We build finished aircraft for a large drone company that sells them under its own name and reopens our price every year. It wants a long-range quadcopter for first-person flying with 10-inch propellers, sold ready to fly but without a battery.

1. Volume: 12,000 a year.
2. Price: at most USD 230 ex works in the first year, then 3% less each year.
3. Payload: 4 kg carried on its back, made up of a 22.2 V battery of about 1 kg and 3 kg of load, on the pilot's own straps. It must hover with this continuously. Full thrust must be at least 1.8 times the loaded weight.
4. Structure: good for 40 N of lift at each rotor, because pilots fit other propellers.
5. Mass without battery: at most 1.1 kg.
6. Packing: with propellers and video antenna fitted, and the propellers free to turn, it fits 620 x 620 x 160 mm.
7. Camera: the usual 19 mm wide unit, with two M2 threads in each side, 5 mm apart. Its view must be adjustable from level to at least 35 degrees upward, and stay where it is set.
8. Radio: 2.5 W video at 5.8 GHz, through an SMA socket to the customer's antenna, which reaches 159 mm from its panel. Control is at 915 MHz.
9. Battery connection: XT60. The aircraft's side must take a 50 N push.
10. Circuit boards: M3 holes on a 30.5 mm square, so that the customer's spare boards fit.
11. Surroundings: outdoors in dry weather, up to 35 °C.
12. Repair: a broken arm is changed in the field with one hexagon key, without soldering and without disturbing the boards.
13. Landing: a flat drop of 0.5 m without payload does no damage.

---

### What each rotor must lift

I allow 0.95 kg for the aircraft. With 4 kg aboard it weighs 4.95 × 9.81 = 48.6 N, so each rotor lifts 12.1 N in hover. The 1.8 ratio asks for 22 N each.

A three-blade propeller of 5-inch pitch at 12,900 rpm should give 26 N. The ideal power for that is 26^1.5 / √(2 × 1.2 × 0.0507) = 380 W. The motor delivers 0.49 N m × 1,351 rad/s = 660 W, so a propeller of 57% efficiency is enough.

At full thrust the payload feels about 2 g, and presses on its seat with about 80 N.

### How far apart the rotors stand

| Diagonal | Outcome |
|---|---|
| 359 mm | Propeller discs touch |
| **420 mm** | 43 mm between discs, 551 mm swept square |
| 518 mm | Fills the 620 mm limit; arms 49 mm longer and twice as flexible |

### Four arms instead of one cross

A one-piece cross needs a blank about 329 mm square, or 108,000 mm². Four separate arms need 4 × 223 × 34.5 = 31,000 mm². A crash then costs one arm, not the whole frame. The price and the repair need both point to separate arms.

The arms lie between two 3 mm plates. Their roots are mitred against each other, and a slot in each takes a 6 mm bush on a board screw. The slot runs fore and aft, so an arm slides out once its own two screws are removed. One shape serves all four corners, turned over for two of them.

### Choosing the sheet, and what it costs in stiffness

| 7 mm arm | Sag at 26 N | Verdict |
|---|---|---|
| Aluminium | 1 mm | Adds about 165 g over four arms; uses up the mass limit |
| Carbon laminate, 50 GPa | 1.5 mm | Best arm, dearest sheet |
| **Phenolic laminate, about 7 GPa** | 10 mm | Light and cheap; too springy to accept untested |

The arm's strength is not the problem. Just outside the plates the arm is 20.5 mm wide, so 40 N gives 6 × 40 × 162 / (20.5 × 7²) = 39 MPa, against roughly 100 MPa for the sheet.

The sag at 26 N is 26 × 167³ / (3 × 7,000 × 552) = 10 mm. With about 0.13 kg at the tip, the arm rings at about 22 Hz, where it may upset the flight controller. I take phenolic for the price, and hold back release for flight until this is tested. The same outlines can be routed in carbon.

### The rotor drive

The propeller sits directly on an outrunner motor. A reducer would add gears and bearings that the torque does not call for.

| Each rotor | Needed | Available |
|---|---|---|
| Loaded hover | 0.49 × 12.1 / 26 = 0.23 N m | 0.25 N m lasting |
| Full throttle | 0.49 N m | 0.62 N m peak, for seconds only |
| Current at full throttle | 50 A | 100 A transistors |
| Thrust on the lower bearing | 40 N | 685 bearing, roughly 280 N static rating |

We buy the wound stator, 31 mm across and 15 mm tall, and make the metal parts around it. At 48,000 motors a year that work is worth having in house.

Lift passes from the shaft through an M3 end screw and washer into the lower bearing. An O-ring under the shaft's collar, squeezed from 1 to 0.75 mm, preloads both bearings and absorbs the length tolerances.

### Power and heat in the middle

Four separate controllers on the arms would cool well, but each arm would need its own battery leads. One four-channel board on the 30.5 mm square needs a single pair. The flight controller sits above it on silicone grommets.

The board loses about 14 W in loaded hover. A finned spreader lies on the twelve upper transistors. I estimate 0.22 W/K in a light draught and 0.5 W/K in forward flight, so the rise is 64 K or 28 K.

The inner arm screws end 2.8 mm below the board, or 1.8 mm below parts 1 mm tall. The grommets should let the board dip about 1.5 mm in the drop, so no longer screw may be fitted.

### Nose and tail

The camera sits between two cheeks. One screw on each side is its pivot, and a second runs in a curved slot that stops it at 0 and 40 degrees.

Cheeks that ended with the deck would leave the level lens 7.6 mm ahead of them, to meet an obstacle first. So each cheek has a nose that reaches at least 0.9 mm past the lens at any tilt.

An upright antenna would pass 160 mm even if it started at deck level: 13.65 + 159 = 173 mm. So it leans back 45 degrees, and the top comes to 142 mm. The battery plug shares that sloping face, where a push runs forward and down into the frame.

### Pieces, materials and processes

| Piece | Material | Process, and what it asks |
|---|---|---|
| Arms, three plates | Phenolic laminate | Routed; inside corners need radii |
| Battery pad | EPDM rubber | Die-cut from adhesive sheet |
| Camera cheeks | Aluminium 6061-T6 | Milled, anodised |
| Tail mount | Hard TPU | Moulded with draft and no slides |
| Lead guards | PC | Extruded, cut to 88 mm |
| Motor base, bell cap | Aluminium 6061-T6 | Turned, milled, anodised |
| Rotor ring | Mild steel S235 | Turned from tube, coated |
| Motor shaft | Stainless steel 420 | Cold headed, thread rolled, hardened, ground |
| Propellers, two hands | PA6-GF30 | Moulded; hub cored out |
| Two circuit boards | FR4 | Etched, reflowed |
| Heat spreader | Aluminium 6063-T6 | Extruded, sawn, notched |

Bearings, stators, magnets, standoffs, plugs, camera, radios and fasteners are bought.

### Leads that unplug

Three 16 AWG leads run along each arm in a guard to an MR30 plug near the root. Two 12 AWG leads join the XT60 to the power board, with a 1,000 µF capacitor at their end. The flight controller's four sockets have 8, 6, 4 and 3 ways, so no plug fits the wrong one.

### Building it and changing an arm

1. Build the frame upside down: press nuts, bushes and board screws, then arms and bottom plate.
2. Add standoffs, camera cage and finished motors.
3. Fit the power board and receiver, then the tail with its battery leads already attached. Solder from above while the deck is open.
4. Fit transmitter and flight controller, join the plugs, and close the top plate.
5. Fit pad and propellers.

To change an arm, part its motor plug, undo two screws with a 2 mm key and slide it out. The motor moves to the new arm with the same key, and the lead guard with fresh tape.

### Check against the brief

| Need | Verdict |
|---|---|
| 12,000 a year | To be tested in a first run; the processes suit it |
| Price | Not costed, neither for USD 230 nor for the yearly 3% cut; a priced parts list must come before release. Phenolic sheet, one arm shape, headed shafts and a mould without slides serve it |
| 4 kg payload | To be tested. The seat's bay alone would sag about 1.8 mm under an even 80 N, with board screws 1.0 mm below; its neighbouring bays should cut the sag to about 0.7 mm. If it still touches, the top plate must be thicker |
| Continuous hover | To be tested: 0.23 of 0.25 N m leaves little for wind |
| Thrust 1.8 times weight | To be tested: 2.1 by estimate, but only for 3 s, after which the flight controller halves the battery current to 100 A. That leaves about 104 × 0.5^(2/3) = 66 N, 1.35 times the weight; the buyer has yet to say whether 3 s will do; if not, it needs larger plugs and motors |
| 40 N at each rotor | Arm strength met at 39 MPa; the plates' strength and the arms' stiffness to be tested |
| Mass 1.1 kg | Likely, not shown: motors with propellers 0.54, laminate 0.26 and the rest about 0.2 make 1.0 kg, above my 0.95; to be weighed |
| Packing | Met, 551 x 551 x 142 mm |
| Camera to 35 degrees | Met, 0 to 40; grip to be tested |
| Radio, board and battery interfaces | Met: 2.5 W at 5.8 GHz through SMA, 915 MHz, M3 on 30.5 mm, XT60 |
| 50 N on the plug | To be tested |
| Outdoors, 35 °C | To be tested; about 99 °C at the power board in a light draught, and the video transmitter has 9 × 1.1 − 2.5 = 7.4 W of its own to shed |
| Arm change | Met: one 2 mm key, no soldering, boards untouched |
| 0.5 m drop | To be tested |

Weak spots that stay open:

- The arms' flexibility comes first. This frame is for fitting and ground tests until it is proven, or its arms are changed to carbon.
- The power board depends on moving air. Should that fall short, it needs a larger spreader.
- The XT60 (60 A) and MR30 plugs (30 A) should carry loaded hover continuously, and more only in bursts, but 55 A of the XT60's 60 A is too close for an estimate. A lasting 100 A could melt the XT60, but a 60 A limit would let the loaded craft sink on a low battery. So the flight controller is set to warn the pilot in the video picture when the current stays above 60 A, and to call the loaded craft down at 21 V, where hover takes 55 × 22.2 / 21 = 58 A. How hot the plug gets in a loaded climb, in wind and on a low battery has to be tested; if too hot, I must ask the buyer for a larger plug.
- There is no fuse; pulling the battery plug isolates the craft. The buyer's agreement to this is still to be sought.
- The motor bearings have shields, not seals.

design.py (build123d, millimetres) builds the pieces and their assembly, and ends with product, the parts list, where each made piece names the folder of its shop programs. Part 1 of 2:

FILE: design.py
"""10-inch long-range FPV quadcopter. The nose points to +y, the right side to +x."""
import math
from functools import cache

from build123d import *


# ---------------------------------------------------------------- frame
MOTOR_RADIUS = 210  # 420 mm diagonal
PLATE = 3
ARM_THICK = 7
CLEAR_HEIGHT = 25
BUTTON_HEAD = 1.65  # the aircraft stands on the heads of its arm screws
ARM_SCREW_SEAT, ARM_SCREW_SINK = 6.5, 1  # so sunk, the screws end just past their nuts, and the speed controller can dip on its grommets in a hard landing
Z_BOTTOM = BUTTON_HEAD - ARM_SCREW_SINK
Z_ARM = Z_BOTTOM + PLATE
Z_MIDDLE = Z_ARM + ARM_THICK
Z_DECK = Z_MIDDLE + PLATE
Z_TOP = Z_DECK + CLEAR_HEIGHT
Z_PAD = Z_TOP + PLATE
BODY_HALF = 17.5
M2_CLEAR, M3_CLEAR, PRESS_NUT_HOLE = 2.2, 3.2, 4.2
ARM_SCREWS = (11, 33)  # along each diagonal
STACK_PITCH = 30.5  # standard flight stack, M3 on a 30.5 mm square
ARM_BUSH, STACK_KEY_HOLE = (6, 3), 4  # a bush under each stack screw's head locates an arm by its slot
STACK_HEAD_ROOM = ARM_BUSH[0] + 0.1
MOTOR_PCD, MOTOR_END_ROOM = 19, 8  # standard motor foot, 4 x M3 on a 19 mm circle
MOTOR_PAD = 16
POST_X, POST_Y, TAIL_Y = 12.5, 48, -106
POST_D, POST_THREAD, POST_DRILL, POST_CHAMFER = 5, 7, 9, 0.2  # standard round M3 standoff
COUNTERSINK = 6.72  # standard ISO 10642 M3: it centres each standoff, and leaves the arms' layer clear
CHEEK_X, CHEEK_Y = 14, 89.5
CHEEK_FEET = (84, 99.5)

# Outlines are corners (x, y, radius). The arm runs along x from the aircraft's centre
# The four roots key on each other's mitres. A slot at 45 degrees takes the bush, so that an arm slides out fore or aft once its own two screws are out
ARM_EDGE, ROOT_GAP, STACK_RADIUS, SLOT_SHIFT = 8.5, 0.05, STACK_PITCH / math.sqrt(2), STACK_HEAD_ROOM / math.sqrt(2)
ARM_SLOT = [((STACK_RADIUS - SLOT_SHIFT + ROOT_GAP) / 2, (SLOT_SHIFT - STACK_RADIUS + ROOT_GAP) / 2, 1), (STACK_RADIUS, SLOT_SHIFT, STACK_HEAD_ROOM / 2),
            (STACK_RADIUS + SLOT_SHIFT, 0, STACK_HEAD_ROOM / 2), (STACK_RADIUS + SLOT_SHIFT - ARM_EDGE, -ARM_EDGE, 2)]
ARM_OUTLINE = [(3, ROOT_GAP - 3, 1), *ARM_SLOT, (183, -ARM_EDGE, 25), (199, -MOTOR_PAD, 12), (MOTOR_RADIUS + MOTOR_PAD, -MOTOR_PAD, MOTOR_PAD),
               (MOTOR_RADIUS + MOTOR_PAD, MOTOR_PAD, MOTOR_PAD), (199, MOTOR_PAD, 12), (183, 9.5, 25), (48, 12, 6), (42, 18.5, 2), (18.5 + ROOT_GAP, 18.5, 2), (3, 3 - ROOT_GAP, 1)]
ARM_EAR = [(22.5, 13.5, 5), (31, 22, 3), (31, 30, 3), (24, 37, 6)]
BOTTOM_QUARTER = [*ARM_EAR, (12, 41, 4)]
BOTTOM_WINDOW = [(0, 17, 2), (4.5, 23, 2), (4.5, 30, 2), (0, 36, 2), (-4.5, 30, 2), (-4.5, 23, 2)]
MIDDLE_NOSE = [(BODY_HALF, 44, 5), (BODY_HALF, 101.5, 2), (15, 104, 2), (11.5, 104, 2), (7, 97, 3)]
MIDDLE_TAIL = [(BODY_HALF, -111, 3), (BODY_HALF, -44, 5)]
MIDDLE_WINDOWS = [[(0, 52, 2), (7, 58, 2), (7, 72, 2), (0, 78, 2)], [(0, -68, 2), (5, -73, 2), (5, -93, 2), (0, -98, 2)]]
TOP_WAIST = [(18.5, 16, 2), (21, 19, 2), (21, 43, 2)]
TOP_NOSE = [(BODY_HALF, POST_Y, 2), (BODY_HALF, 91, 1.5), (15.5, 93, 1.5), (10.5, 93, 1.5), (7, 86.5, 2)]
TOP_TAIL = [(5.5, -107.5, 2), (9, -110.5, 2), (14.5, -110.5, 2), (BODY_HALF, -107.5, 2), (BODY_HALF, -POST_Y, 2)]
POCKET_DEPTH, POCKET_R, EDGE_BREAK = 1.5, 0.8, 0.4
END_POCKETS = [[(0, 53.5), (3, 59), (3, 77.5), (0, 80)], [(0, -57), (3, -59.5), (3, -91), (0, -96)]]
SIDE_POCKETS = [[(7.5, 55), (12, 62), (12, 77.5), (7.5, 83)], [(7.5, -51), (12, -57), (12, -95.5), (7.5, -101)]]
SHORT_SLOT = [(0, 19), (2.7, 21), (2.7, 40), (0, 45)]
CRANKED_SLOT = [(12, 18), (15, 21), (15, 38.5), (10.7, 45), (10.7, 22), (7.7, 19)]
PAD_THICK = 2
PAD_NOTCH = 3.4

# ---------------------------------------------------------------- camera cage
CAMERA_WIDTH = 19  # standard micro camera, M2 in its sides
CAMERA_Y, CAMERA_HEIGHT = 91, CLEAR_HEIGHT / 2
CAMERA_LOCK, CAMERA_TILT = 5, 40  # the second screw runs in a curved slot
CHEEK_OUT, CHEEK_IN, CHEEK_RIB, CHEEK_SEAT = 17, 11, 13.5, 13
CHEEK_OUTLINE = [(80, 0, 1), (103.5, 0, 1), (112.5, 6, 2), (112.5, 13, 3), (94, CLEAR_HEIGHT, 2), (85, CLEAR_HEIGHT, 1), (80, 16, 3)]  # side view; the nose stands ahead of the lens at every tilt
CHEEK_BOSS = [(87.5, 4.5, 2), (94.5, 4.5, 2), (94.5, 16, 2), (87.5, 16, 2)]
CHEEK_RELIEF = [(96.5, 10.5, 2.5), (116, 10.5, 2.5), (116, 31, 2.5), (93.5, 31, 2.5), (93.5, 19, 2.5), (96.5, 16, 2.5)]
CHEEK_HEAD_ROOM = 2.3  # radius round the M2 heads
CHEEK_THREAD, CHEEK_DRILL = 6, 8

# ---------------------------------------------------------------- tail, from the rear standoffs on the deck
TAIL_WALL, TAIL_DRAFT = 2, 1
TAIL_HIGH = CLEAR_HEIGHT - 0.2  # the plates clamp the standoffs, not the moulding
TAIL_FRONT, TAIL_END, TAIL_RAKE = 5.2, -36.8, 3  # both ends lean in, for the mould's halves to shut on
TAIL_HALF, FIN_OUT, FIN_IN = 15.8, 15.3, 13.2
TAIL_PLAN = [(FIN_OUT, TAIL_END - 1), (FIN_OUT, -23, 10), (TAIL_HALF, -19, 10), (TAIL_HALF, -6, 4), (17, -3.5, 4), (17, TAIL_FRONT + 0.3, 4.5)]
TAIL_ROOM = [(FIN_IN, TAIL_END - 1), (FIN_IN, -19, 3), (14, -16, 3), (14, -4.4, 1), (8.4, -4.4, 3.5), (8.4, TAIL_FRONT + 1)]  # between the walls and the sleeves
TAIL_BORE, TAIL_GRIP, TAIL_LEAD_IN = 5.1, 4.8, 0.4  # each sleeve narrows to its middle, and stretches over its standoff
TAIL_SLOPE, TAIL_RIDGE = 45, -9.5  # the face of the battery plug's pad
TAIL_STEP, TAIL_BEVEL = 1.5, 50  # pad, boss and ribs stand proud of the slope
TAIL_PANEL = TAIL_STEP + TAIL_WALL
XT60_DOWN, SMA_DOWN = 6.5, 19.5  # down the slope from the ridge
TAIL_PAD, TAIL_RIB_X = (25.6, 11, 3), 9
LEDGE_Z, LEDGE_END, LEDGE_R = 4.8, -33.5, 70  # a bowed ledge roofs the dipole
FIN_ROOT, FIN_TIP, FIN_R = 13.5, 9.5, 2  # low beside the battery plug, so that fingers can pinch it
FIN_FLARE, FLARE_LEAN = 0.3, 4  # each fin's foot leans out, for the mould's halves to shut on in the keyhole
XT60_FACE, XT60_EARS, XT60_SCREWS, XT60_PINS = (15.8, 8.1), (27, 6), 20.5, 7.2  # standard XT60E1-M panel plug
XT60_KEY, XT60_PLAY, XT60_HOLE = 2.6, 0.2, 2.7
WINDOW_SIDE, SCREW_LAND = 4, 1  # the mould's halves meet in each window, so these have straight sides, and each screw's hole is relieved behind a short land
SMA_THREAD, SMA_HOLE, SMA_FLATS = 6.35, 6.6, 8  # standard SMA, 1/4-36
SMA_BOSS = 10.6
SMA_WASHER, SMA_NUT, SMA_REACH = 0.5, 1.6, 8  # 5.9 of thread stays free; the standard asks 5.54
SMA_MATED = 5.4  # the most that a standard coupling nut covers
SMA_HEAD, SMA_BACK, SMA_PLAY = 2, 10.5, 0.2  # its hexagon lies between two ribs, so that it cannot turn with the antenna
ANTENNA_REACH, ANTENNA_CAP = 159, 16
DIPOLE_BAR, DIPOLE_BOSS, DIPOLE_STUB, DIPOLE_PLAY = 3.6, 4.4, 5, 0.2
DIPOLE_AT, DIPOLE_HALF, DIPOLE_SWEEP = (-30.2, LEDGE_Z - DIPOLE_BOSS / 2), 70, 5
DIPOLE_BARB = 0.35  # it snaps up into a keyhole in each fin

# ---------------------------------------------------------------- 3115 motor, from the arm's top
BELL_D, BELL_TOP, SEAT_D, SEAT_Z, SHAFT_TOP = 37.1, 30, 12, 32.9, 49.2
STATOR_D, STATOR_HIGH, STATOR_Z, SLOTS, POLES = 31, 15, 8.5, 12, 14
STATOR_TOP = STATOR_Z + STATOR_HIGH
AIR_GAP, MAGNET_THICK, MAGNET_ARC, GLUE = 0.25, 1.2, 18, 0.02
BEARING_BORE, BEARING_D, BEARING_WIDE, BEARING_SPLIT = 5, 11, 5, 6.9  # standard 685
BALL, BALL_CIRCLE = 1.6, (BEARING_BORE + BEARING_D) / 2
BEARING_SEAT, JOURNAL = BEARING_D - 0.01, BEARING_BORE - 0.01  # the outer rings are pressed in (M6); the shaft slips through the inner ones with 0.002 to 0.015 of play
SEAT_RELIEF = (0.15, 0.8)  # deep and wide, so that a bearing's corner reaches its shoulder
BEARING_Z = (2.5, STATOR_TOP - BEARING_WIDE)
BASE_D, BASE_THICK, BASE_SHOULDER, BASE_TUBE, BASE_BORE = 29, 3.5, 15.5, 14, 9.5
BASE_SCALLOP, BASE_SCALLOP_AT = 6, 15
RING_BORE, RING_Z, RING_TOP, RING_CHAMFER = 35, 7, 26, 0.2
MAGNET_SEAT, RING_STEP = 34, 23.8  # below the cap's spigot the wall is thicker: it carries half a pole's flux at 1.7 T or less
CAP_SPIGOT_Z, CAP_RECESS, CAP_WEB_Z, CAP_HUB, CAP_BORE = 24, 33.2, 27, 12, 5.5
SPOKES, SPOKE_WIDE, WINDOW_IN, WINDOW_OUT, WINDOW_R, WINDOW_BEVEL = 5, 3.4, 7.5, 16.4, 1.3, 0.6
SERRATIONS, SERRATION_DEEP, SERRATION_FROM = 12, 0.3, 3.8
SHAFT_D, SHAFT_THREAD, SHAFT_PITCH = 5, 10.8, 0.8  # standard M5 propeller shaft
SHAFT_BLANK = SHAFT_D - 0.65 * SHAFT_PITCH  # the thread is rolled up from this, and runs out in it
PRELOAD_CORD, PRELOAD_ROOM = 1, 0.75  # an O-ring under the collar preloads both bearings and takes up their tolerances, so the bell has no end play
COLLAR_Z = STATOR_TOP + PRELOAD_ROOM
COLLAR_D, COLLAR_TOP, COLLAR_R, SHAFT_PRESS, SHAFT_SEAT_TOP = 7.4, COLLAR_Z + 1, 0.2, 0.02, 32.4
SHAFT_END_HOLE, SHAFT_END_DEEP, SHAFT_TAP, SHAFT_DRILL = 2, 5, 6.5, 8.5
LEAD_IN, ROOT_R, BELL_CHAMFER, CAP_RECESS_R = 0.3, 0.4, 0.5, 0.5
WASHER_D, WASHER = 6, 0.5  # standard ISO 7092 M3: it carries the lift into the lower inner ring, within the 685's abutment of 6.2
SHAFT_FOOT = BEARING_Z[0]  # the end screw seats the washer on the shaft, and never draws the bearings together

# ---------------------------------------------------------------- 10 x 5 propeller
PROP_PITCH, BLADES, ROTOR_RPM = 127, 3, 12900
HUB_D, HUB_HIGH, HUB_BORE, HUB_DRAFT = 17, 7.5, 5.02, 1
HUB_POCKETS, HUB_POCKET_D, HUB_POCKET_AT, HUB_POCKET_DEEP = 6, 2.6, 5.5, 5
BLADE_EDGE, BLADE_CAMBER = 0.5, 0.035
ROOT_ANGLES = {5: 17, 12: 23, 20: 29, 29: 30.5}  # the root eases off from the helix
# radius, leading edge, trailing edge, thickness
BLADE = [(5, 5.4, -5.4, 5.4), (12, 6.8, -6.2, 3.7), (20, 8.2, -7.6, 3.1), (29, 9.2, -9.2, 2.9), (38, 9.8, -9.8, 2.7), (50, 10.3, -9.1, 2.5),
         (65, 10.3, -7.7, 2.2), (80, 9.8, -6.4, 2.0), (95, 8.6, -5.1, 1.7), (108, 6.9, -4.1, 1.5), (118, 5.1, -3.2, 1.3), (124, 3.4, -2.6, 1.1), (127, 1.2, -2.0, 1.0)]

# name, the arm's bearing, hand (1 turns anticlockwise from above), a blade's bearing, a spoke's bearing
ROTORS = [("front left", 135, -1, 56, 16), ("front right", 45, 1, 8, 44), ("rear right", -45, -1, 49.5, 2), ("rear left", -135, 1, 53, 4)]

# ---------------------------------------------------------------- motor leads, along and across the arm
WIRE_D, WIRE_PITCH = 2.6, 2.7  # 16 AWG silicone wire
MR30_AT, MR30_BODY, MR30_HOOD, MR30_PINS = (64, 4.5), (11.5, 11.5, 5.4), (5.5, 11, 5), 3.3  # standard MR30 pair
GUARD_FROM, GUARD_LENGTH, GUARD_SKEW = (82, 3), 88, -1.5
GUARD_WIDE, GUARD_BORE, GUARD_WALL = 10.5, 2.8, 0.8
GUARD_SLIT = 4  # its two lips close under the outer leads, and carry the tape
SLEEVE_FROM, SLEEVE_LENGTH = 182.5, 11
SLEEVE_BLOCK, SLEEVE_MOUTH, SLEEVE_TAPER, SLEEVE_R = (12, 4.8), (10.8, 4.2), 2.5, 1  # wide over the joints of leads and winding

# ---------------------------------------------------------------- boards and radios
BOARD, BOARD_HOLE, BOARD_R = 1.6, 4, 3
NUT_M3 = 2.4
GROMMET_D, GROMMET_SHORT, GROMMET_LONG = 6, 2.4, 4.8
GROMMET_SQUEEZE = 0.5  # the lock nuts go one turn past touching
Z_ESC = Z_DECK + NUT_M3 + GROMMET_SHORT
Z_FC = Z_ESC + BOARD + 2 * GROMMET_LONG
ESC_SIZE, ESC_CORNER = (44, 50), 3.5  # its cut corners clear the arm screws
ESC_INLET, ESC_TAB = (25, 10), (14, 6)  # wide and long: behind it for the battery pads, ahead of it for the harness socket
FC_SIZE = (39, 42)
TRANSISTOR = "CSD18509Q5B"
FET, FET_X, FET_PITCH, FET_END = (6, 5, 1), 14.5, 5.8, 21.2
FET_ROWS = (FET_PITCH / 2, 1.5 * FET_PITCH, FET_END)  # a motor's three half bridges; the third lies beyond the grommet
MOTOR_PAD_X, MOTOR_PAD_PITCH, MOTOR_PAD_SIZE, SOLDER_HIGH = 20, 4.6, (2.9, 3.8), 2.5
BATTERY_PAD = (5.6, -30.4)  # where each lead is soldered, on the board's top and behind the flight controller
BATTERY_WIRE_D, SIGNAL_WIRE_D = 4.2, 0.8  # 12 and 28 AWG silicone wire
SPREADER_SIZE, SPREADER_THICK, SPREADER_NOTCH, THERMAL_PAD = (33, 48), 1, 6.8, (5, 1)  # the pads hold the spreader clear of the live ends of ceramics and shunt, which stand taller than the transistors
SPREADER_FINS, SPREADER_PITCH, SPREADER_FIN, SPREADER_R = 8, 3, 1.5, 0.4
GAP_PAD = (20, 5)  # two join the spreader to the board's ground copper, where no parts stand; the rear one lies beside the shunts
LEAD_CENTRE, LEAD_BEND, LEAD_ARCH, LEAD_CREST = (17.7, 18.6), 8.6, 17, 6.1  # the motor leads curl round each stack screw, and arch over the heat spreader
CAPACITOR_SIZE, CAPACITOR_Y, CAPACITOR_LEADS = (10, 20), -37, 5
CAPACITOR_TIE_Y = -43  # a tie draws the can onto both battery leads, so that neither shakes on its solder
LEADS_BELOW = math.sqrt(((CAPACITOR_SIZE[0] + BATTERY_WIRE_D) / 2) ** 2 - BATTERY_PAD[0] ** 2)
CAPACITOR_RISE = BATTERY_WIRE_D / 2 + LEADS_BELOW
SH_DEEP, SH_HIGH, SH_PLUG_OUT, SH_SET_BACK = 4.25, 2.9, 1.5, 0.7  # standard JST SH, 1 mm pitch
PLUG_GRIP = 0.04
ESC_SOCKET_X = 0
FC_SOCKETS = {"harness": (8, -3.5, 1), "camera": (3, 6.5, 1), "video": (6, -5.5, -1), "receiver": (4, 5, -1)}  # ways (no two alike), x, front or rear edge
VTX_Y, VTX_SIZE, VTX_PITCH, VTX_SPACER = -82.5, (25, 36, 7), 20, 10  # standard transmitter mount, M2 on a 20 mm square
VTX_FLATS, VTX_STUD, VTX_TAPPED = 4, 3, 5  # standard M2 male-female standoff
RECEIVER_Y, RECEIVER_SIZE, TIE = -57, (17, 11, 4), (2.5, 1)

UP = (Align.CENTER, Align.CENTER, Align.MIN)
DOWN = (Align.CENTER, Align.CENTER, Align.MAX)


# ================================================================ helpers
def rounded(corners, radius=0):
    """A face through corners (x, y) or (x, y, radius)."""
    spots, arcs = [Vector(c[0], c[1]) for c in corners], []
    for k, corner in enumerate(corners):
        r, at = corner[2] if len(corner) > 2 else radius, spots[k]
        back, on = (spots[k - 1] - at).normalized(), (spots[(k + 1) % len(spots)] - at).normalized()
        half = math.acos(back.dot(on)) / 2
        arcs.append((at + back * (r / math.tan(half)), at + (back + on).normalized() * (r / math.sin(half) - r), at + on * (r / math.tan(half))))
    edges = []
    for before, arc in zip(arcs[-1:] + arcs, arcs):
        if (arc[0] - before[2]).length > 1e-6:
            edges.append(Edge.make_line(before[2], arc[0]))
        if (arc[2] - arc[0]).length > 1e-6:
            edges.append(Edge.make_three_point_arc(*arc))
    face = Face(Wire(edges))
    return face if face.normal_at().Z > 0 else -face


def left(corners):
    """The same corners on the left side, in running order."""
    return [(-c[0], *c[1:]) for c in corners[::-1] if c[0]]


def rear(corners):
    """The same corners behind the centre, in running order."""
    return [(c[0], -c[1], *c[2:]) for c in corners[::-1]]


def whole(half):
    return half + left(half)


def polar(radius, angle):
    return radius * math.cos(math.radians(angle)), radius * math.sin(math.radians(angle))


def square(pitch, y=0):
    return [(a * pitch / 2, y + b * pitch / 2) for a in (-1, 1) for b in (-1, 1)]


def turned(profile):
    """A half section through (radius, z), ready to revolve about z."""
    return Plane.XZ * rounded(profile)


def hexagon(flats, z=0):
    return Plane.XY.offset(z) * rounded([polar(flats / math.sqrt(3), 60 * k) for k in range(6)])


ARM_SCREW_SPOTS = [polar(r, rotor[1]) for rotor in ROTORS for r in ARM_SCREWS]
STACK_SPOTS = square(STACK_PITCH)
POST_SPOTS = [(side * POST_X, y) for y in (POST_Y, -POST_Y, TAIL_Y) for side in (-1, 1)]
CHEEK_TOP_SPOTS = [(side * CHEEK_X, CHEEK_Y) for side in (-1, 1)]
CHEEK_FOOT_SPOTS = [(side * CHEEK_X, y) for side in (-1, 1) for y in CHEEK_FEET]
VTX_SPOTS = square(VTX_PITCH, VTX_Y)
TIE_SPOTS = [(0, RECEIVER_Y + side * (RECEIVER_SIZE[1] + TIE[1]) / 2) for side in (-1, 1)]
FOOT_SPOTS = [polar(MOTOR_PCD / 2, 45 + 90 * k) for k in range(4)]
FET_SPOTS = [(side * FET_X, end * y) for side in (-1, 1) for end in (-1, 1) for y in FET_ROWS]
MOTOR_PAD_SPOTS = [(side * MOTOR_PAD_X, (k - 2.5) * MOTOR_PAD_PITCH) for side in (-1, 1) for k in range(6)]
TAIL_FACE = Plane((0, TAIL_RIDGE, TAIL_HIGH), x_dir=(1, 0, 0), z_dir=(0, *polar(1, 90 + TAIL_SLOPE)))  # its y runs up the slope


# ================================================================ frame
def make_arm():
    with BuildPart() as arm:
        extrude(rounded(ARM_OUTLINE), ARM_THICK)
        with Locations(*[(r, 0) for r in ARM_SCREWS], *[(MOTOR_RADIUS + x, y) for x, y in FOOT_SPOTS]):
            Hole(M3_CLEAR / 2)
        with Locations((MOTOR_RADIUS, 0)):
            Hole(MOTOR_END_ROOM / 2)
    return arm.part


def make_bottom_plate():
    with BuildPart() as plate:
        extrude(rounded(whole(rear(BOTTOM_QUARTER) + BOTTOM_QUARTER)), PLATE)
        extrude([rounded(BOTTOM_WINDOW), rounded(rear(BOTTOM_WINDOW))], PLATE, mode=Mode.SUBTRACT)
        with Locations(*[Pos(x, y) * Rot(180, 0, 0) for x, y in ARM_SCREW_SPOTS]):
            CounterBoreHole(M3_CLEAR / 2, ARM_SCREW_SEAT / 2, ARM_SCREW_SINK, PLATE)
        with Locations(*STACK_SPOTS):
            Hole(STACK_KEY_HOLE / 2)
    return plate.part


def make_middle_plate():
    with BuildPart() as plate:
        extrude(rounded(whole(MIDDLE_TAIL + rear(ARM_EAR) + ARM_EAR + MIDDLE_NOSE)), PLATE)
        extrude([rounded(whole(half)) for half in MIDDLE_WINDOWS], PLATE, mode=Mode.SUBTRACT)
        with Locations(*ARM_SCREW_SPOTS):
            Hole(PRESS_NUT_HOLE / 2)
        with Locations(*STACK_SPOTS, *CHEEK_FOOT_SPOTS, *TIE_SPOTS):
            Hole(M3_CLEAR / 2)
        with Locations(*[Pos(x, y) * Rot(180, 0, 0) for x, y in POST_SPOTS]):
            CounterSinkHole(M3_CLEAR / 2, COUNTERSINK / 2, PLATE, 90)
        with Locations(*VTX_SPOTS):
            Hole(M2_CLEAR / 2)
    return plate.part


def seat_slots():
    """The four cut-outs that the battery pad and the top plate share."""
    cranked = CRANKED_SLOT + rear(CRANKED_SLOT)
    return [rounded(corners, POCKET_R) for corners in (whole(SHORT_SLOT), rear(whole(SHORT_SLOT)), cranked, left(cranked))]


def top_pockets():
    ends = [whole(half) for half in END_POCKETS] + SIDE_POCKETS + [left(corners) for corners in SIDE_POCKETS]
    return seat_slots() + [rounded(corners, POCKET_R) for corners in ends]


def make_top_plate():
    with BuildPart() as plate:
        extrude(rounded(whole(TOP_TAIL + rear(TOP_WAIST) + TOP_WAIST + TOP_NOSE)), PLATE)
        extrude([Pos(0, 0, PLATE) * pocket for pocket in top_pockets()], -POCKET_DEPTH, mode=Mode.SUBTRACT)
        chamfer(plate.faces().sort_by(Axis.Z)[-1].edges(), EDGE_BREAK)
        with Locations(*POST_SPOTS, *CHEEK_TOP_SPOTS):
            Hole(M3_CLEAR / 2)
    return plate.part


def make_battery_pad():
    quarter = TOP_WAIST + [(BODY_HALF, POST_Y, 0)]
    with BuildPart() as pad:
        extrude(rounded(whole(rear(quarter) + quarter)), PAD_THICK)
        extrude(seat_slots(), PAD_THICK, mode=Mode.SUBTRACT)
        with Locations(*POST_SPOTS[:4]):
            Hole(PAD_NOTCH)
    return pad.part


def lock_spot(tilt):
    """Where the camera's second screw stands at that tilt, as (y, z) above the deck."""
    y, z = polar(CAMERA_LOCK, tilt - 90)
    return CAMERA_Y + y, CAMERA_HEIGHT + z


def cheek_slot():
    """The curved slot, whose ends stop the second screw at level and at full tilt."""
    spare = math.degrees((M2_CLEAR - 2) / 2 / CAMERA_LOCK)
    with BuildSketch(mode=Mode.PRIVATE) as slot:
        SlotArc(Edge.make_three_point_arc(*[lock_spot(tilt) for tilt in (spare, CAMERA_TILT / 2, CAMERA_TILT - spare)]), M2_CLEAR)
    return slot.face()


def cheek_recess():
    """Room for both screw heads."""
    path = rounded([(CAMERA_Y, CAMERA_HEIGHT), lock_spot(0), lock_spot(CAMERA_TILT / 2), lock_spot(CAMERA_TILT)])
    return Face(path.outer_wire().offset_2d(CHEEK_HEAD_ROOM))


def make_cheek(side):
    """side: 1 right, -1 left."""
    at = lambda x, face: Plane.YZ.offset(x) * face
    with BuildPart() as cheek:
        extrude(at(CHEEK_IN, rounded(CHEEK_OUTLINE)), CHEEK_OUT - CHEEK_IN, dir=(1, 0, 0))
        extrude(at(CAMERA_WIDTH / 2, rounded(CHEEK_BOSS)), CHEEK_IN - CAMERA_WIDTH / 2, dir=(1, 0, 0))
        extrude(at(0, rounded(CHEEK_RELIEF)), CHEEK_RIB, dir=(1, 0, 0), mode=Mode.SUBTRACT)
        extrude(at(CHEEK_SEAT, cheek_recess()), CHEEK_OUT, dir=(1, 0, 0), mode=Mode.SUBTRACT)
        extrude(at(0, cheek_slot()), CHEEK_OUT, dir=(1, 0, 0), mode=Mode.SUBTRACT)
        with Locations(Plane.YZ * Pos(CAMERA_Y, CAMERA_HEIGHT)):
            Hole(M2_CLEAR / 2)
        with Locations(Pos(CHEEK_X, CHEEK_Y, CLEAR_HEIGHT), *[Pos(CHEEK_X, y, 0) * Rot(180, 0, 0) for y in CHEEK_FEET]):
            Cylinder(1.5, CHEEK_THREAD, align=DOWN, mode=Mode.SUBTRACT)
            Cylinder(1.25, CHEEK_DRILL, align=DOWN, mode=Mode.SUBTRACT)
        if side < 0:
            mirror(about=Plane.YZ, mode=Mode.REPLACE)
    return cheek.part


def make_right_cheek():
    return make_cheek(1)


def make_left_cheek():
    return make_cheek(-1)


def xt60_face(grow=0, key=XT60_KEY):
    """The XT60's outline, keyed by two cut corners."""
    x, y = XT60_FACE[0] / 2 + grow, XT60_FACE[1] / 2 + grow
    return rounded([(-x, -y), (x - key, -y), (x, -y + key), (x, y - key), (x - key, y), (-x, y)], 0.5)


def on_slope(down, depth):
    """A point of the tail's side view, as (y, z): so far down the pad's face, and so deep behind it."""
    return tuple(TAIL_FACE.from_local_coords((0, -down, -depth)))[1:]


def at_height(z, depth):
    """The same, by its height."""
    slope = math.radians(TAIL_SLOPE)
    return on_slope((TAIL_HIGH - z - depth * math.cos(slope)) / math.sin(slope), depth)


@cache
def tail_body():
    """The tail's outside, before it is hollowed."""
    rake, ledge = math.tan(math.radians(TAIL_RAKE)), LEDGE_Z + TAIL_WALL
    roof = [(TAIL_FRONT, 0), (TAIL_FRONT - TAIL_HIGH * rake, TAIL_HIGH), (*at_height(TAIL_HIGH, TAIL_STEP), 1)]
    fins = [*roof, at_height(FIN_ROOT, TAIL_STEP), (TAIL_END + FIN_TIP * rake, FIN_TIP, FIN_R), (TAIL_END, 0)]
    trough = [at_height(TAIL_HIGH, TAIL_STEP), at_height(ledge, TAIL_STEP), (TAIL_END - 1, ledge), (TAIL_END - 1, TAIL_HIGH)]
    flare = [(FIN_OUT + FIN_FLARE, 0), (FIN_OUT + FIN_FLARE - FIN_TIP * math.tan(math.radians(FLARE_LEAN)), FIN_TIP)]
    between = FIN_IN - LEDGE_Z * math.tan(math.radians(TAIL_DRAFT))
    with BuildPart(mode=Mode.PRIVATE) as open_rear:
        extrude(Plane.YZ * rounded(trough), TAIL_HALF, both=True)
        with BuildSketch(Plane.XY.offset(LEDGE_Z)), Locations((0, LEDGE_END + LEDGE_R)):
            Circle(LEDGE_R + 10)
            Circle(LEDGE_R, mode=Mode.SUBTRACT)
        extrude(amount=TAIL_WALL)
        extrude(Plane.XZ * rounded(whole([(between, LEDGE_Z), (between + (TAIL_HIGH - LEDGE_Z) * math.tan(math.radians(TAIL_DRAFT)), TAIL_HIGH)])), 1 - TAIL_END, dir=(0, -1, 0),
                mode=Mode.INTERSECT)
    with BuildPart() as body:
        extrude(rounded(whole(TAIL_PLAN)), TAIL_HIGH, taper=TAIL_DRAFT)
        extrude(Plane.XZ.offset(-TAIL_END / 2) * rounded(whole(flare)), -TAIL_END / 2 + 1, dir=(0, -1, 0))
        extrude(Plane.YZ * rounded(fins), BODY_HALF, both=True, mode=Mode.INTERSECT)
        add(open_rear.part, mode=Mode.SUBTRACT)
        spread = TAIL_STEP * math.tan(math.radians(TAIL_BEVEL))
        with BuildSketch(TAIL_FACE.offset(-TAIL_STEP)), Locations((0, -XT60_DOWN)):
            RectangleRounded(TAIL_PAD[0] + 2 * spread, TAIL_PAD[1] + 2 * spread, TAIL_PAD[2] + spread)
        extrude(amount=TAIL_STEP, taper=TAIL_BEVEL)
        with Locations(TAIL_FACE * Pos(0, -SMA_DOWN)):
            Cone(SMA_BOSS / 2 + spread, SMA_BOSS / 2, TAIL_STEP, align=DOWN)
        rib = rounded([on_slope(XT60_DOWN, 0), at_height(ledge, 0), at_height(ledge, TAIL_STEP), on_slope(XT60_DOWN, TAIL_STEP)])
        extrude([Plane.YZ.offset(side * TAIL_RIB_X) * rib for side in (-1, 1)], TAIL_WALL / 2, both=True)
    return body.part


@cache
def tail_room():
    """What the mould's core takes out from below: the room for plug, socket and leads, and the dipole's keyholes."""
    eaves, (y, z), r = TAIL_HIGH - TAIL_WALL, DIPOLE_AT, DIPOLE_BAR / 2
    ceiling = [(TAIL_FRONT + 1, 0), (TAIL_FRONT + 1, eaves), (*at_height(eaves, TAIL_PANEL), 1), at_height(LEDGE_Z, TAIL_PANEL), (TAIL_END - 1, LEDGE_Z), (TAIL_END - 1, 0)]
    rib = [on_slope(SMA_DOWN - SMA_FLATS / 2 - SMA_HEAD, TAIL_PANEL), on_slope(SMA_DOWN - SMA_FLATS / 4, TAIL_PANEL + SMA_HEAD), at_height(LEDGE_Z, TAIL_PANEL + SMA_HEAD), at_height(LEDGE_Z, TAIL_PANEL)]
    half = (XT60_HOLE + XT60_PLAY) / 2
    relief = [on_slope(XT60_DOWN - half, TAIL_PANEL), on_slope(XT60_DOWN - half, SCREW_LAND), on_slope(XT60_DOWN + half, SCREW_LAND), on_slope(XT60_DOWN + 3 * half, TAIL_PANEL)]
    with BuildPart() as room:
        extrude(rounded(whole(TAIL_ROOM)), TAIL_HIGH, taper=TAIL_DRAFT)
        extrude(Plane.YZ * rounded(ceiling), BODY_HALF, both=True, mode=Mode.INTERSECT)
        extrude([Plane.YZ.offset(side * (SMA_FLATS + SMA_PLAY + TAIL_WALL) / 2) * rounded(rib) for side in (-1, 1)], TAIL_WALL / 2, both=True, mode=Mode.SUBTRACT)
        extrude([Plane.YZ.offset(side * XT60_SCREWS / 2) * rounded(relief) for side in (-1, 1)], half, both=True)
        with BuildSketch(Plane.YZ), Locations((y, 0)):
            add(rounded(whole([(r + DIPOLE_PLAY, 0), (r - DIPOLE_BARB, z / 2), (r - DIPOLE_BARB, z)])))
            with Locations((0, z)):
                Circle(r)
        extrude(amount=BODY_HALF, both=True)
    return room.part


def tail_bore(upper):
    """Half of a sleeve's bore, from its mouth to its middle."""
    mouth, c = TAIL_BORE / 2, TAIL_LEAD_IN
    half = [(0, 0), (mouth + c, 0), (mouth, c), (TAIL_GRIP / 2, TAIL_HIGH / 2), (0, TAIL_HIGH / 2)]
    return Solid.revolve(turned([(r, TAIL_HIGH - z if upper else z) for r, z in half]), 360, Axis.Z)


def tail_windows():
    """For the battery plug, its screws and the antenna socket."""
    point = WINDOW_SIDE / 2 + SMA_HOLE / 2 * math.tan(math.radians(30))
    with BuildPart(mode=Mode.PRIVATE) as windows:
        with BuildSketch(TAIL_FACE):
            with Locations((0, -XT60_DOWN)):
                add(xt60_face(XT60_PLAY, (XT60_FACE[1] - WINDOW_SIDE) / 2))
                with GridLocations(XT60_SCREWS, 0, 2, 1):
                    Circle(XT60_HOLE / 2)
            with Locations((0, -SMA_DOWN)):
                add(rounded(whole([(0, -point), (SMA_HOLE / 2, -WINDOW_SIDE / 2), (SMA_HOLE / 2, WINDOW_SIDE / 2), (0, point)])))
        extrude(amount=-TAIL_PANEL)
    return windows.part


def make_tail_mount():
    with BuildPart() as mount:
        add(tail_body())
        add([tail_room(), tail_windows()], mode=Mode.SUBTRACT)
        with GridLocations(2 * POST_X, 0, 2, 1):
            add([tail_bore(upper) for upper in (False, True)], mode=Mode.SUBTRACT)
    return mount.part


def guard_section():
    """An arch over each of the three leads, and a lip under each outer one. The leads' centres lie on y = 0."""
    arch = GUARD_BORE / 2
    with BuildSketch(mode=Mode.PRIVATE) as section:
        Rectangle(GUARD_WIDE, arch + GUARD_WALL, align=(Align.CENTER, Align.MAX))
        with GridLocations(WIRE_PITCH, 0, 3, 1):
            Circle(arch + GUARD_WALL, arc_size=180, align=(Align.CENTER, Align.MIN))
            Circle(arch, mode=Mode.SUBTRACT)
        Rectangle(2 * WIRE_PITCH, arch, align=(Align.CENTER, Align.MAX), mode=Mode.SUBTRACT)
        Rectangle(2 * WIRE_PITCH, 2 * arch - GUARD_WALL, mode=Mode.SUBTRACT)
        Rectangle(GUARD_SLIT, GUARD_BORE, align=(Align.CENTER, Align.MAX), mode=Mode.SUBTRACT)
    return section.face()


def make_lead_guard():
    with BuildPart() as guard:
        extrude(Plane.YZ * guard_section(), GUARD_LENGTH, dir=(1, 0, 0))
    return guard.part


# ================================================================ motor
def make_motor_base():
    foot, shoulder, tube, seat, bore, c = BASE_D / 2, BASE_SHOULDER / 2, BASE_TUBE / 2 - GLUE, BEARING_SEAT / 2, BASE_BORE / 2, LEAD_IN
    low, high, relief, wide = BEARING_Z[0] + BEARING_WIDE, BEARING_Z[1], seat + SEAT_RELIEF[0], SEAT_RELIEF[1]
    with BuildPart() as base:
        revolve(turned([(seat + c, 0), (foot, 0), (foot, BASE_THICK), (shoulder, BASE_THICK, ROOT_R), (shoulder, STATOR_Z), (tube, STATOR_Z), (tube, STATOR_TOP - c),
                        (tube - c, STATOR_TOP), (seat + c, STATOR_TOP), (seat, STATOR_TOP - c), (seat, high + wide), (relief, high + wide), (relief, high), (bore, high),
                        (bore, low), (relief, low), (relief, low - wide), (seat, low - wide), (seat, c)]), Axis.Z)
        with PolarLocations(BASE_SCALLOP_AT, 4):  # air and the three leads pass between the legs
            Hole(BASE_SCALLOP)
        with Locations(*FOOT_SPOTS):
            Cylinder(1.5, BASE_THICK + 1, align=UP, mode=Mode.SUBTRACT)
    return base.part


TOOTH, YOKE_R, SHOE, SLOT_MOUTH, END_TURN = 2.8, 8.8, 1, 1.6, 2.4


def make_stator_core():
    with BuildPart() as core:
        with BuildSketch():
            Circle(STATOR_D / 2)
            Circle(STATOR_D / 2 - SHOE, mode=Mode.SUBTRACT)
            with PolarLocations(STATOR_D / 2, SLOTS, start_angle=180 / SLOTS):
                Rectangle(4 * SHOE, SLOT_MOUTH, mode=Mode.SUBTRACT)
            with PolarLocations(0, SLOTS):
                Rectangle(STATOR_D / 2 - SHOE / 2, TOOTH, align=(Align.MIN, Align.CENTER))
            Circle(YOKE_R)
            Circle(BASE_TUBE / 2, mode=Mode.SUBTRACT)
        extrude(amount=STATOR_HIGH)
    return core.part


def make_winding():
    first, last = 9.1, 13.9
    with BuildPart() as coil:
        for x, wide, end in ((first, 4.6, END_TURN - 0.6), (last, 6.8, END_TURN)):
            with BuildSketch(Plane.YZ.offset(x) * Pos(0, STATOR_HIGH / 2)):
                RectangleRounded(wide, STATOR_HIGH + 2 * end, end)
        loft()
        Box(2 * STATOR_D, TOOTH, STATOR_HIGH, align=UP, mode=Mode.SUBTRACT)
    with BuildPart() as winding:
        revolve(turned([(first + 0.4, -END_TURN - 0.5), (first + 3.4, -END_TURN - 0.5), (first + 3.4, -1.2), (first + 0.4, -1.2)]), Axis.Z)
        with PolarLocations(0, SLOTS):
            add(coil.part)
    return winding.part


def make_magnet():
    inner = STATOR_D / 2 + AIR_GAP
    with BuildPart() as magnet:
        revolve(Rot(0, 0, -MAGNET_ARC / 2) * turned([(inner, 0), (inner + MAGNET_THICK, 0), (inner + MAGNET_THICK, STATOR_HIGH), (inner, STATOR_HIGH)]), Axis.Z, MAGNET_ARC)
    return magnet.part


def make_rotor_ring():
    out, bore, seat, c = BELL_D / 2, RING_BORE / 2, MAGNET_SEAT / 2, RING_CHAMFER
    with BuildPart() as ring:
        revolve(turned([(seat, RING_Z), (out, RING_Z), (out, RING_TOP - c), (out - c, RING_TOP), (bore + LEAD_IN, RING_TOP), (bore, RING_TOP - LEAD_IN), (bore, RING_STEP, c),
                        (seat, RING_STEP)]), Axis.Z)
    return ring.part


def bell_window():
    """The opening between the spoke on x and the next."""
    with BuildSketch(mode=Mode.PRIVATE) as window:
        Circle(WINDOW_OUT)
        Circle(WINDOW_IN, mode=Mode.SUBTRACT)
        with PolarLocations(0, SPOKES):
            Rectangle(BELL_D, SPOKE_WIDE, align=(Align.MIN, Align.CENTER), mode=Mode.SUBTRACT)
        fillet(window.vertices(), WINDOW_R)
    return window.faces().sort_by_distance(polar(WINDOW_OUT, 180 / SPOKES))[0]


def make_bell_cap():
    out, spigot, recess, hub, seat, bore, c = BELL_D / 2, RING_BORE / 2 - GLUE, CAP_RECESS / 2, CAP_HUB / 2, SEAT_D / 2, CAP_BORE / 2, LEAD_IN
    deep = SERRATION_DEEP
    with BuildPart() as cap:
        revolve(turned([(bore + c, COLLAR_TOP), (hub, COLLAR_TOP), (hub, CAP_WEB_Z, CAP_RECESS_R), (recess, CAP_WEB_Z, CAP_RECESS_R), (recess, CAP_SPIGOT_Z), (spigot - c, CAP_SPIGOT_Z),
                        (spigot, CAP_SPIGOT_Z + c), (spigot, RING_TOP), (out, RING_TOP), (out, BELL_TOP - BELL_CHAMFER), (out - BELL_CHAMFER, BELL_TOP), (seat, BELL_TOP, ROOT_R), (seat, SEAT_Z),
                        (bore, SEAT_Z), (bore, COLLAR_TOP + c)]), Axis.Z)
        extrude([Pos(0, 0, CAP_SPIGOT_Z) * Rot(0, 0, 360 / SPOKES * k) * bell_window() for k in range(SPOKES)], SEAT_Z, dir=(0, 0, 1), mode=Mode.SUBTRACT)
        top = cap.faces().filter_by(Plane.XY).filter_by_position(Axis.Z, BELL_TOP - 0.01, BELL_TOP + 0.01)[0]
        chamfer([edge for wire in top.inner_wires() if len(wire.edges()) > 2 for edge in wire.edges()], WINDOW_BEVEL)
        # serrations bite into the propeller's hub and carry the torque
        vee = Plane.YZ.offset(SERRATION_FROM) * rounded([(0, SEAT_Z - deep), (deep, SEAT_Z), (-deep, SEAT_Z)])
        extrude([Rot(0, 0, 360 / SERRATIONS * k) * vee for k in range(SERRATIONS)], seat, mode=Mode.SUBTRACT)
        with Locations((0, 0, SEAT_Z)), PolarLocations(SERRATION_FROM, SERRATIONS):
            Cone(0, deep, deep, align=DOWN, mode=Mode.SUBTRACT)
    return cap.part


def make_shaft():
    r, blank, seat, collar, foot, c = SHAFT_D / 2, SHAFT_BLANK / 2, (CAP_BORE + SHAFT_PRESS) / 2, COLLAR_D / 2, SHAFT_FOOT, LEAD_IN
    thread_end = SHAFT_TOP - SHAFT_THREAD
    with BuildPart() as shaft:
        revolve(turned([(0, foot), (JOURNAL / 2 - c, foot), (JOURNAL / 2, foot + c), (JOURNAL / 2, COLLAR_Z, COLLAR_R), (collar, COLLAR_Z, COLLAR_R), (collar, COLLAR_TOP, COLLAR_R),
                        (seat, COLLAR_TOP, COLLAR_R), (seat, SHAFT_SEAT_TOP - 2 * c), (r, SHAFT_SEAT_TOP), (r, thread_end - SHAFT_PITCH - 2 * c), (blank, thread_end - SHAFT_PITCH),
                        (blank, thread_end), (r, thread_end), (r, SHAFT_TOP - 2 * c), (r - 2 * c, SHAFT_TOP), (0, SHAFT_TOP)]), Axis.Z)
        with Locations((0, 0, SHAFT_TOP)):
            Cylinder(SHAFT_END_HOLE / 2, SHAFT_END_DEEP, align=DOWN, mode=Mode.SUBTRACT)
        with Locations((0, 0, foot)):
            Cylinder(1.5, SHAFT_TAP, align=UP, mode=Mode.SUBTRACT)
            Cylinder(1.25, SHAFT_DRILL, align=UP, mode=Mode.SUBTRACT)
    return shaft.part


# ================================================================ propeller
def blade_point(row, share, face, hand):
    """A point of a blade's section: share 0 is the leading edge and 1 the trailing; face 1 is its top, -1 its underside, 0 its mean line."""
    r, lead, trail, thick = row
    angle = math.radians(ROOT_ANGLES[r]) if r in ROOT_ANGLES else math.atan(PROP_PITCH / (2 * math.pi * r))
    wide = lead - trail
    mean = HUB_HIGH / 2 + wide * ((0.5 - share) * math.tan(angle) - BLADE_CAMBER * (2 * share - 1) ** 2)
    half = BLADE_EDGE / 2 + (thick / math.cos(angle) - BLADE_EDGE) / 2 * 2.6 * math.sqrt(share) * (1 - share)
    return Vector(r, hand * (lead - share * wide), mean + face * half)


def blade_section(row, hand):
    shares = (0, 0.03, 0.12, 0.3, 0.5, 0.75, 1)
    top, under = ([blade_point(row, share, face, hand) for share in shares] for face in (1, -1))
    spline = lambda points: Edge.make_spline(points, parameters=[math.sqrt(share) for share in shares])
    return Wire([spline(top), Edge.make_line(top[-1], under[-1]), spline(under), Edge.make_line(under[0], top[0])])


@cache
def make_propeller(hand):
    """hand: 1 turns anticlockwise from above, -1 clockwise."""
    r, lean = HUB_D / 2, HUB_HIGH / 2 * math.tan(math.radians(HUB_DRAFT))
    blade = Solid.make_loft([blade_section(row, hand) for row in BLADE])
    with BuildPart() as propeller:
        revolve(Rot(0, 0, 180) * turned([(0, 0), (r - lean, 0, 0.5), (r, HUB_HIGH / 2), (r - lean, HUB_HIGH, 0.5), (0, HUB_HIGH)]), Axis.Z)
        with PolarLocations(0, BLADES):
            add(blade)
        with PolarLocations(HUB_POCKET_AT, HUB_POCKETS, start_angle=180 / HUB_POCKETS):
            Cone(HUB_POCKET_D / 2, HUB_POCKET_D / 2 - 0.1, HUB_POCKET_DEEP, align=UP, mode=Mode.SUBTRACT)
        Hole(HUB_BORE / 2)
    return propeller.part


def make_propeller_ccw():
    return make_propeller(1)


def make_propeller_cw():
    return make_propeller(-1)


# ================================================================ boards
def esc_outline():
    x, y = [size / 2 for size in ESC_SIZE]
    tab = lambda wide, reach: [(wide / 2 + 1.5, y, 1.5), (wide / 2, y + 1.5, 1.5), (wide / 2, y + reach, 1.5)]
    corner = [(x, y - ESC_CORNER, 1.5), (x - ESC_CORNER, y, 1.5)]
    return rounded(whole(rear(corner + tab(*ESC_INLET)) + corner + tab(*ESC_TAB)))


def fc_outline():
    x, y = [size / 2 for size in FC_SIZE]
    return rounded(whole([(x, -y), (x, y)]), BOARD_R)


def make_board(outline):
    with BuildPart() as board:
        extrude(outline, BOARD)
        with Locations(*STACK_SPOTS):
            Hole(BOARD_HOLE / 2)
    return board.part


def make_speed_controller():
    return make_board(esc_outline())


def make_flight_controller():
    return make_board(fc_outline())


def spreader_section():
    """It lies on all twelve high-side transistors; its fins run with the air, and pass under the motor leads."""
    edge, half, tip = SPREADER_SIZE[0] / 2, SPREADER_THICK / 2, SPREADER_THICK + SPREADER_FIN
    fins = [corner for x in [(k - 0.5) * SPREADER_PITCH for k in range(SPREADER_FINS // 2, 0, -1)]
            for corner in ((x + half, SPREADER_THICK), (x + half, tip), (x - half, tip), (x - half, SPREADER_THICK))]
    return rounded(whole([(edge, 0), (edge, SPREADER_THICK), *fins]), SPREADER_R)


def spreader_notches():
    """Round the grommets."""
    with BuildSketch(mode=Mode.PRIVATE) as notches:
        for x, y in STACK_SPOTS:
            SlotCenterPoint((x + math.copysign(SPREADER_NOTCH / 2, x), y), (x, y), SPREADER_NOTCH)
    return notches.faces()


def make_heat_spreader():
    with BuildPart() as spreader:
        extrude(Plane.XZ * spreader_section(), SPREADER_SIZE[1] / 2, both=True)
        extrude(spreader_notches(), SPREADER_THICK, dir=(0, 0, 1), mode=Mode.SUBTRACT)
    return spreader.part

# ================================================================ bought parts
def make_button_screw(length, d=3):
    """ISO 7380 M2.5 and M3."""
    head, high, key = {2.5: (2.35, 1.4, 1.5), 3: (2.85, BUTTON_HEAD, 2)}[d]
    with BuildPart() as screw:
        with BuildSketch(Plane.XZ):
            with BuildLine():
                Polyline((0.65 * key, high), (0, high), (0, -length), (d / 2 - 0.35, -length), (d / 2, 0.35 - length), (d / 2, 0), (head, 0), (head, 0.25))
                RadiusArc((head, 0.25), (0.65 * key, high), -d - 0.2)
            make_face()
        revolve(axis=Axis.Z)
        extrude(hexagon(key, high), -1.1, mode=Mode.SUBTRACT)
    return screw.part


def make_countersunk_screw(length):
    """ISO 10642 M3."""
    with BuildPart() as screw:
        revolve(turned([(0, -length), (1.2, -length), (1.5, 0.3 - length), (1.5, 1.5 - COUNTERSINK / 2), (COUNTERSINK / 2, 0), (0, 0)]), Axis.Z)
        extrude(hexagon(2), -1.1, mode=Mode.SUBTRACT)
    return screw.part


def make_cap_screw(length):
    """ISO 4762 M2."""
    d, head, key = 2, 1.9, 1.5
    with BuildPart() as screw:
        revolve(turned([(0, -length), (d / 2 - 0.25, -length), (d / 2, 0.25 - length), (d / 2, 0), (head, 0), (head, d - 0.2), (head - 0.2, d), (0, d)]), Axis.Z)
        extrude(hexagon(key, d), -d / 2, mode=Mode.SUBTRACT)
    return screw.part


def make_nut(d, flats, high, collar=0, flange=0):
    """A hexagon nut; collar: the height of a nylon insert's cup; flange: the diameter of a flange."""
    with BuildPart() as nut:
        extrude(hexagon(flats), high)
        revolve(turned([(0, 0), (flats / 2, 0), (flats * 0.6, flats * 0.06), (flats * 0.6, high - flats * 0.06), (flats / 2, high), (0, high)]), Axis.Z, mode=Mode.INTERSECT)
        if collar:
            revolve(turned([(0, high), (flats * 0.47, high), (flats * 0.47, high + collar, 0.6), (0, high + collar)]), Axis.Z)
        if flange:
            revolve(turned([(0, 0), (flange / 2, 0), (flange / 2, 0.8), (flats / 2 - 0.5, 1.8), (0, 1.8)]), Axis.Z)
        Hole(d / 2)
    return nut.part


def make_ring(bore, outside, high):
    """A washer, a spacer or a bearing's ring."""
    with BuildPart() as ring:
        Cylinder(outside / 2, high, align=UP)
        Hole(bore / 2)
    return ring.part


def make_standoff():
    r, c = POST_D / 2, POST_CHAMFER
    with BuildPart() as post:
        revolve(turned([(0, 0), (r - c, 0), (r, c), (r, CLEAR_HEIGHT - c), (r - c, CLEAR_HEIGHT), (0, CLEAR_HEIGHT)]), Axis.Z)
        with Locations(Pos(0, 0, CLEAR_HEIGHT), Rot(180, 0, 0)):
            Hole(1.5, POST_THREAD)
            Hole(1.25, POST_DRILL)
    return post.part


def make_transmitter_standoff():
    with BuildPart() as post:
        extrude(hexagon(VTX_FLATS), VTX_SPACER)
        Cylinder(1, VTX_SPACER + VTX_STUD, align=UP)
        Cylinder(1, VTX_TAPPED, align=UP, mode=Mode.SUBTRACT)
    return post.part


def make_preload_ring():
    with BuildPart() as ring:
        Torus((BEARING_BORE + PRELOAD_CORD) / 2, PRELOAD_CORD / 2)
    return ring.part


def make_bearing_inner_ring():
    with BuildPart() as ring:
        add(make_ring(BEARING_BORE, BEARING_SPLIT, BEARING_WIDE))
        with Locations((0, 0, BEARING_WIDE / 2)):
            Torus(BALL_CIRCLE / 2, BALL / 2 + 0.01, mode=Mode.SUBTRACT)
    return ring.part


def make_bearing_outer_ring():
    shield, lip, out, sunk = BEARING_SPLIT / 2 + 0.05, BEARING_D / 2 - 0.7, BEARING_D / 2, 0.3
    with BuildPart() as ring:
        revolve(turned([(shield, sunk), (lip, sunk), (lip, 0), (out, 0), (out, BEARING_WIDE), (lip, BEARING_WIDE), (lip, BEARING_WIDE - sunk), (shield, BEARING_WIDE - sunk)]), Axis.Z)
        with Locations((0, 0, BEARING_WIDE / 2)):
            Torus(BALL_CIRCLE / 2, BALL / 2)
    return ring.part


def make_press_nut():
    with BuildPart() as nut:
        revolve(turned([(1.5, -0.9), (PRESS_NUT_HOLE / 2, -0.9), (PRESS_NUT_HOLE / 2, 0), (3.15, 0), (3.15, 1.5), (1.5, 1.5)]), Axis.Z)
    return nut.part


def make_grommet():
    """The board's underside lies on z = 0, with the short flange below it."""
    r, neck, top = GROMMET_D / 2, BOARD_HOLE / 2, BOARD + GROMMET_LONG
    with BuildPart() as grommet:
        revolve(turned([(1.5, -GROMMET_SHORT), (r, -GROMMET_SHORT, 0.5), (r, 0), (neck, 0), (neck, BOARD), (r, BOARD), (r, top, 0.5), (1.5, top)]), Axis.Z)
    return grommet.part


def make_transistor():
    with BuildPart() as fet:
        Box(*FET, align=UP)
    return fet.part


def make_thermal_pad():
    side, thick = THERMAL_PAD
    with BuildPart() as pad:
        Box(side, side, thick, align=UP)
    return pad.part


def make_gap_pad():
    with BuildPart() as pad:
        Box(*GAP_PAD, FET[2] + THERMAL_PAD[1], align=UP)
    return pad.part


def make_solder_joint():
    with BuildPart() as joint:
        Box(*MOTOR_PAD_SIZE, SOLDER_HIGH, align=UP)
        fillet(joint.edges().filter_by_position(Axis.Z, 0.1, SOLDER_HIGH), 1.3)
    return joint.part


def make_capacitor():
    """It lies along -y; its two legs are bent down onto the battery pads."""
    (d, length), reach = CAPACITOR_SIZE, BATTERY_PAD[1] - CAPACITOR_Y
    with BuildPart() as capacitor:
        can = [(0, 0), (d / 2, 0, 0.6), (d / 2, 1.5), (d / 2 - 0.5, 2.3), (d / 2, 3.1), (d / 2, length, 0.6), (0, length)]
        revolve(Pos(0, 0, CAPACITOR_RISE) * Rot(90, 0, 0) * turned(can), Axis((0, 0, CAPACITOR_RISE), (0, 1, 0)))
        for x in (-CAPACITOR_LEADS / 2, CAPACITOR_LEADS / 2):
            with BuildLine(mode=Mode.PRIVATE) as leg:
                FilletPolyline((x, -1, CAPACITOR_RISE), (x, 2.5, CAPACITOR_RISE), (x, 2.5, 0.4), (x, reach, 0.4), radius=1.2)
            sweep(Face(Wire.make_circle(0.4, Plane((x, -1, CAPACITOR_RISE), z_dir=(0, 1, 0)))), leg.wire())
    return capacitor.part


def make_sh_socket(ways):
    """Its mouth lies on y = 0 and faces +y."""
    with BuildPart() as socket:
        Box(ways + 2, SH_DEEP, SH_HIGH, align=(Align.CENTER, Align.MAX, Align.MIN))
        with Locations((0, 0, 0.6)):
            Box(ways + 0.8, 3, 1.9, align=(Align.CENTER, Align.MAX, Align.MIN), mode=Mode.SUBTRACT)
    return socket.part


def make_sh_plug(ways):
    with BuildPart() as plug:
        with Locations((0, 0, 0.6)):
            Box(ways + 0.8 + PLUG_GRIP, 3, 1.9, align=(Align.CENTER, Align.MAX, Align.MIN))
        with Locations((0, 0, 0.3)):
            Box(ways + 2, SH_PLUG_OUT, SH_HIGH - 0.4, align=(Align.CENTER, Align.MIN, Align.MIN))
    return plug.part


def make_mr30(male):
    """One half of the pair, with its rim toward +x; the socket's nose goes into the plug's shroud."""
    (length, wide, high), rim, nose = MR30_BODY, 1.2, 6.5
    with BuildPart() as half:
        with BuildSketch(Plane.YZ.offset(length / 2)):
            RectangleRounded(wide, high, 1.2)
        extrude(amount=-rim)
        if male:
            with BuildSketch(Plane.YZ):
                RectangleRounded(wide - 0.4, high - 0.4, 1)
            extrude(amount=length / 2 - rim, both=True)
        with BuildSketch(Plane.YZ.offset(rim - length / 2 if male else length / 2 - rim)):
            RectangleRounded(wide - 1.6 + (0 if male else PLUG_GRIP), high - 1.6, 0.6)
            with GridLocations(MR30_PINS, 0, 3, 1):
                Circle(0.9, mode=Mode.SUBTRACT)
        extrude(amount=nose if male else -nose, mode=Mode.SUBTRACT if male else Mode.ADD)
    return half.part


def make_mr30_hood():
    length, wide, high = MR30_HOOD
    with BuildPart() as hood:
        with BuildSketch(Plane.YZ):
            RectangleRounded(wide, high, 1)
            with GridLocations(MR30_PINS, 0, 3, 1):
                Circle(1.45, mode=Mode.SUBTRACT)
        extrude(amount=length)
    return hood.part


def make_lead_sleeve():
    """As shrunk: its glue fills it out to a block, and its mouth draws in on the three leads."""
    with BuildPart() as sleeve:
        for x, size in ((0, SLEEVE_MOUTH), (SLEEVE_TAPER, SLEEVE_BLOCK), (SLEEVE_LENGTH, SLEEVE_BLOCK)):
            with BuildSketch(Plane.YZ.offset(x)):
                RectangleRounded(*size, SLEEVE_R)
        loft(ruled=True)
        with BuildSketch(Plane.YZ):
            SlotCenterToCenter(2 * WIRE_PITCH, WIRE_PITCH)
        extrude(amount=SLEEVE_LENGTH, mode=Mode.SUBTRACT)
    return sleeve.part


XT60_FLANGE, XT60_BACK = 3, 12


def make_battery_plug():
    """Its mouth faces +z; the flange bears behind the tail's wall."""
    with BuildPart() as plug:
        extrude(Pos(0, 0, 0.5) * xt60_face(), -0.5 - XT60_BACK)
        with BuildSketch(Plane.XY.offset(-TAIL_PANEL)):
            SlotOverall(*XT60_EARS)
        extrude(amount=-XT60_FLANGE)
        extrude(Pos(0, 0, 0.5) * xt60_face(-0.9), -7.5, mode=Mode.SUBTRACT)
        with Locations((0, 0, -TAIL_PANEL)), GridLocations(XT60_SCREWS, 0, 2, 1):
            Cylinder(1.25, XT60_FLANGE, align=DOWN, mode=Mode.SUBTRACT)
        with GridLocations(XT60_PINS, 0, 2, 1):
            Hole(1.75)
    return plug.part


def make_battery_pin():
    with BuildPart() as pin:
        revolve(turned([(0, 0), (1.75, 0, 1), (1.75, -XT60_BACK), (2.3, -XT60_BACK), (2.3, -XT60_BACK - 3), (0, -XT60_BACK - 3)]), Axis.Z)
    return pin.part


def make_sma_socket():
    with BuildPart() as socket:
        extrude(Rot(0, 0, 90) * hexagon(SMA_FLATS, -TAIL_PANEL), -SMA_HEAD)
        revolve(turned([(0, -SMA_BACK), (1.6, -SMA_BACK), (1.6, -TAIL_PANEL), (SMA_THREAD / 2, -TAIL_PANEL), (SMA_THREAD / 2, SMA_REACH), (0, SMA_REACH)]), Axis.Z)
    return socket.part


SMA_PLUG_Z, SMA_PLUG_HIGH = SMA_REACH - SMA_MATED, 6.5


def make_antenna_plug():
    with BuildPart() as plug:
        extrude(hexagon(SMA_FLATS, SMA_PLUG_Z), SMA_PLUG_HIGH)
        Cylinder(SMA_THREAD / 2, SMA_REACH, align=UP, mode=Mode.SUBTRACT)
    return plug.part


ANTENNA_NECK = ANTENNA_REACH - 17


def make_antenna_stem():
    foot = SMA_PLUG_Z + SMA_PLUG_HIGH
    with BuildPart() as stem:
        revolve(turned([(0, foot), (2.7, foot), (2.7, foot + 12), (2, foot + 19), (2, ANTENNA_NECK), (0, ANTENNA_NECK)]), Axis.Z)
    return stem.part


def make_antenna_cap():
    """A lid on a dish, with a seam between them."""
    r, top, seam = ANTENNA_CAP / 2, ANTENNA_REACH, ANTENNA_REACH - 10
    with BuildPart() as cap:
        revolve(turned([(0, ANTENNA_NECK), (2.6, ANTENNA_NECK), (3, top - 14, 1.5), (r, top - 12, 1.5), (r, seam - 0.3), (r - 0.3, seam), (r, seam + 0.3), (r, top, 2),
                        (5.2, top), (5.2, top - 0.3), (0, top - 0.3)]), Axis.Z)
    return cap.part
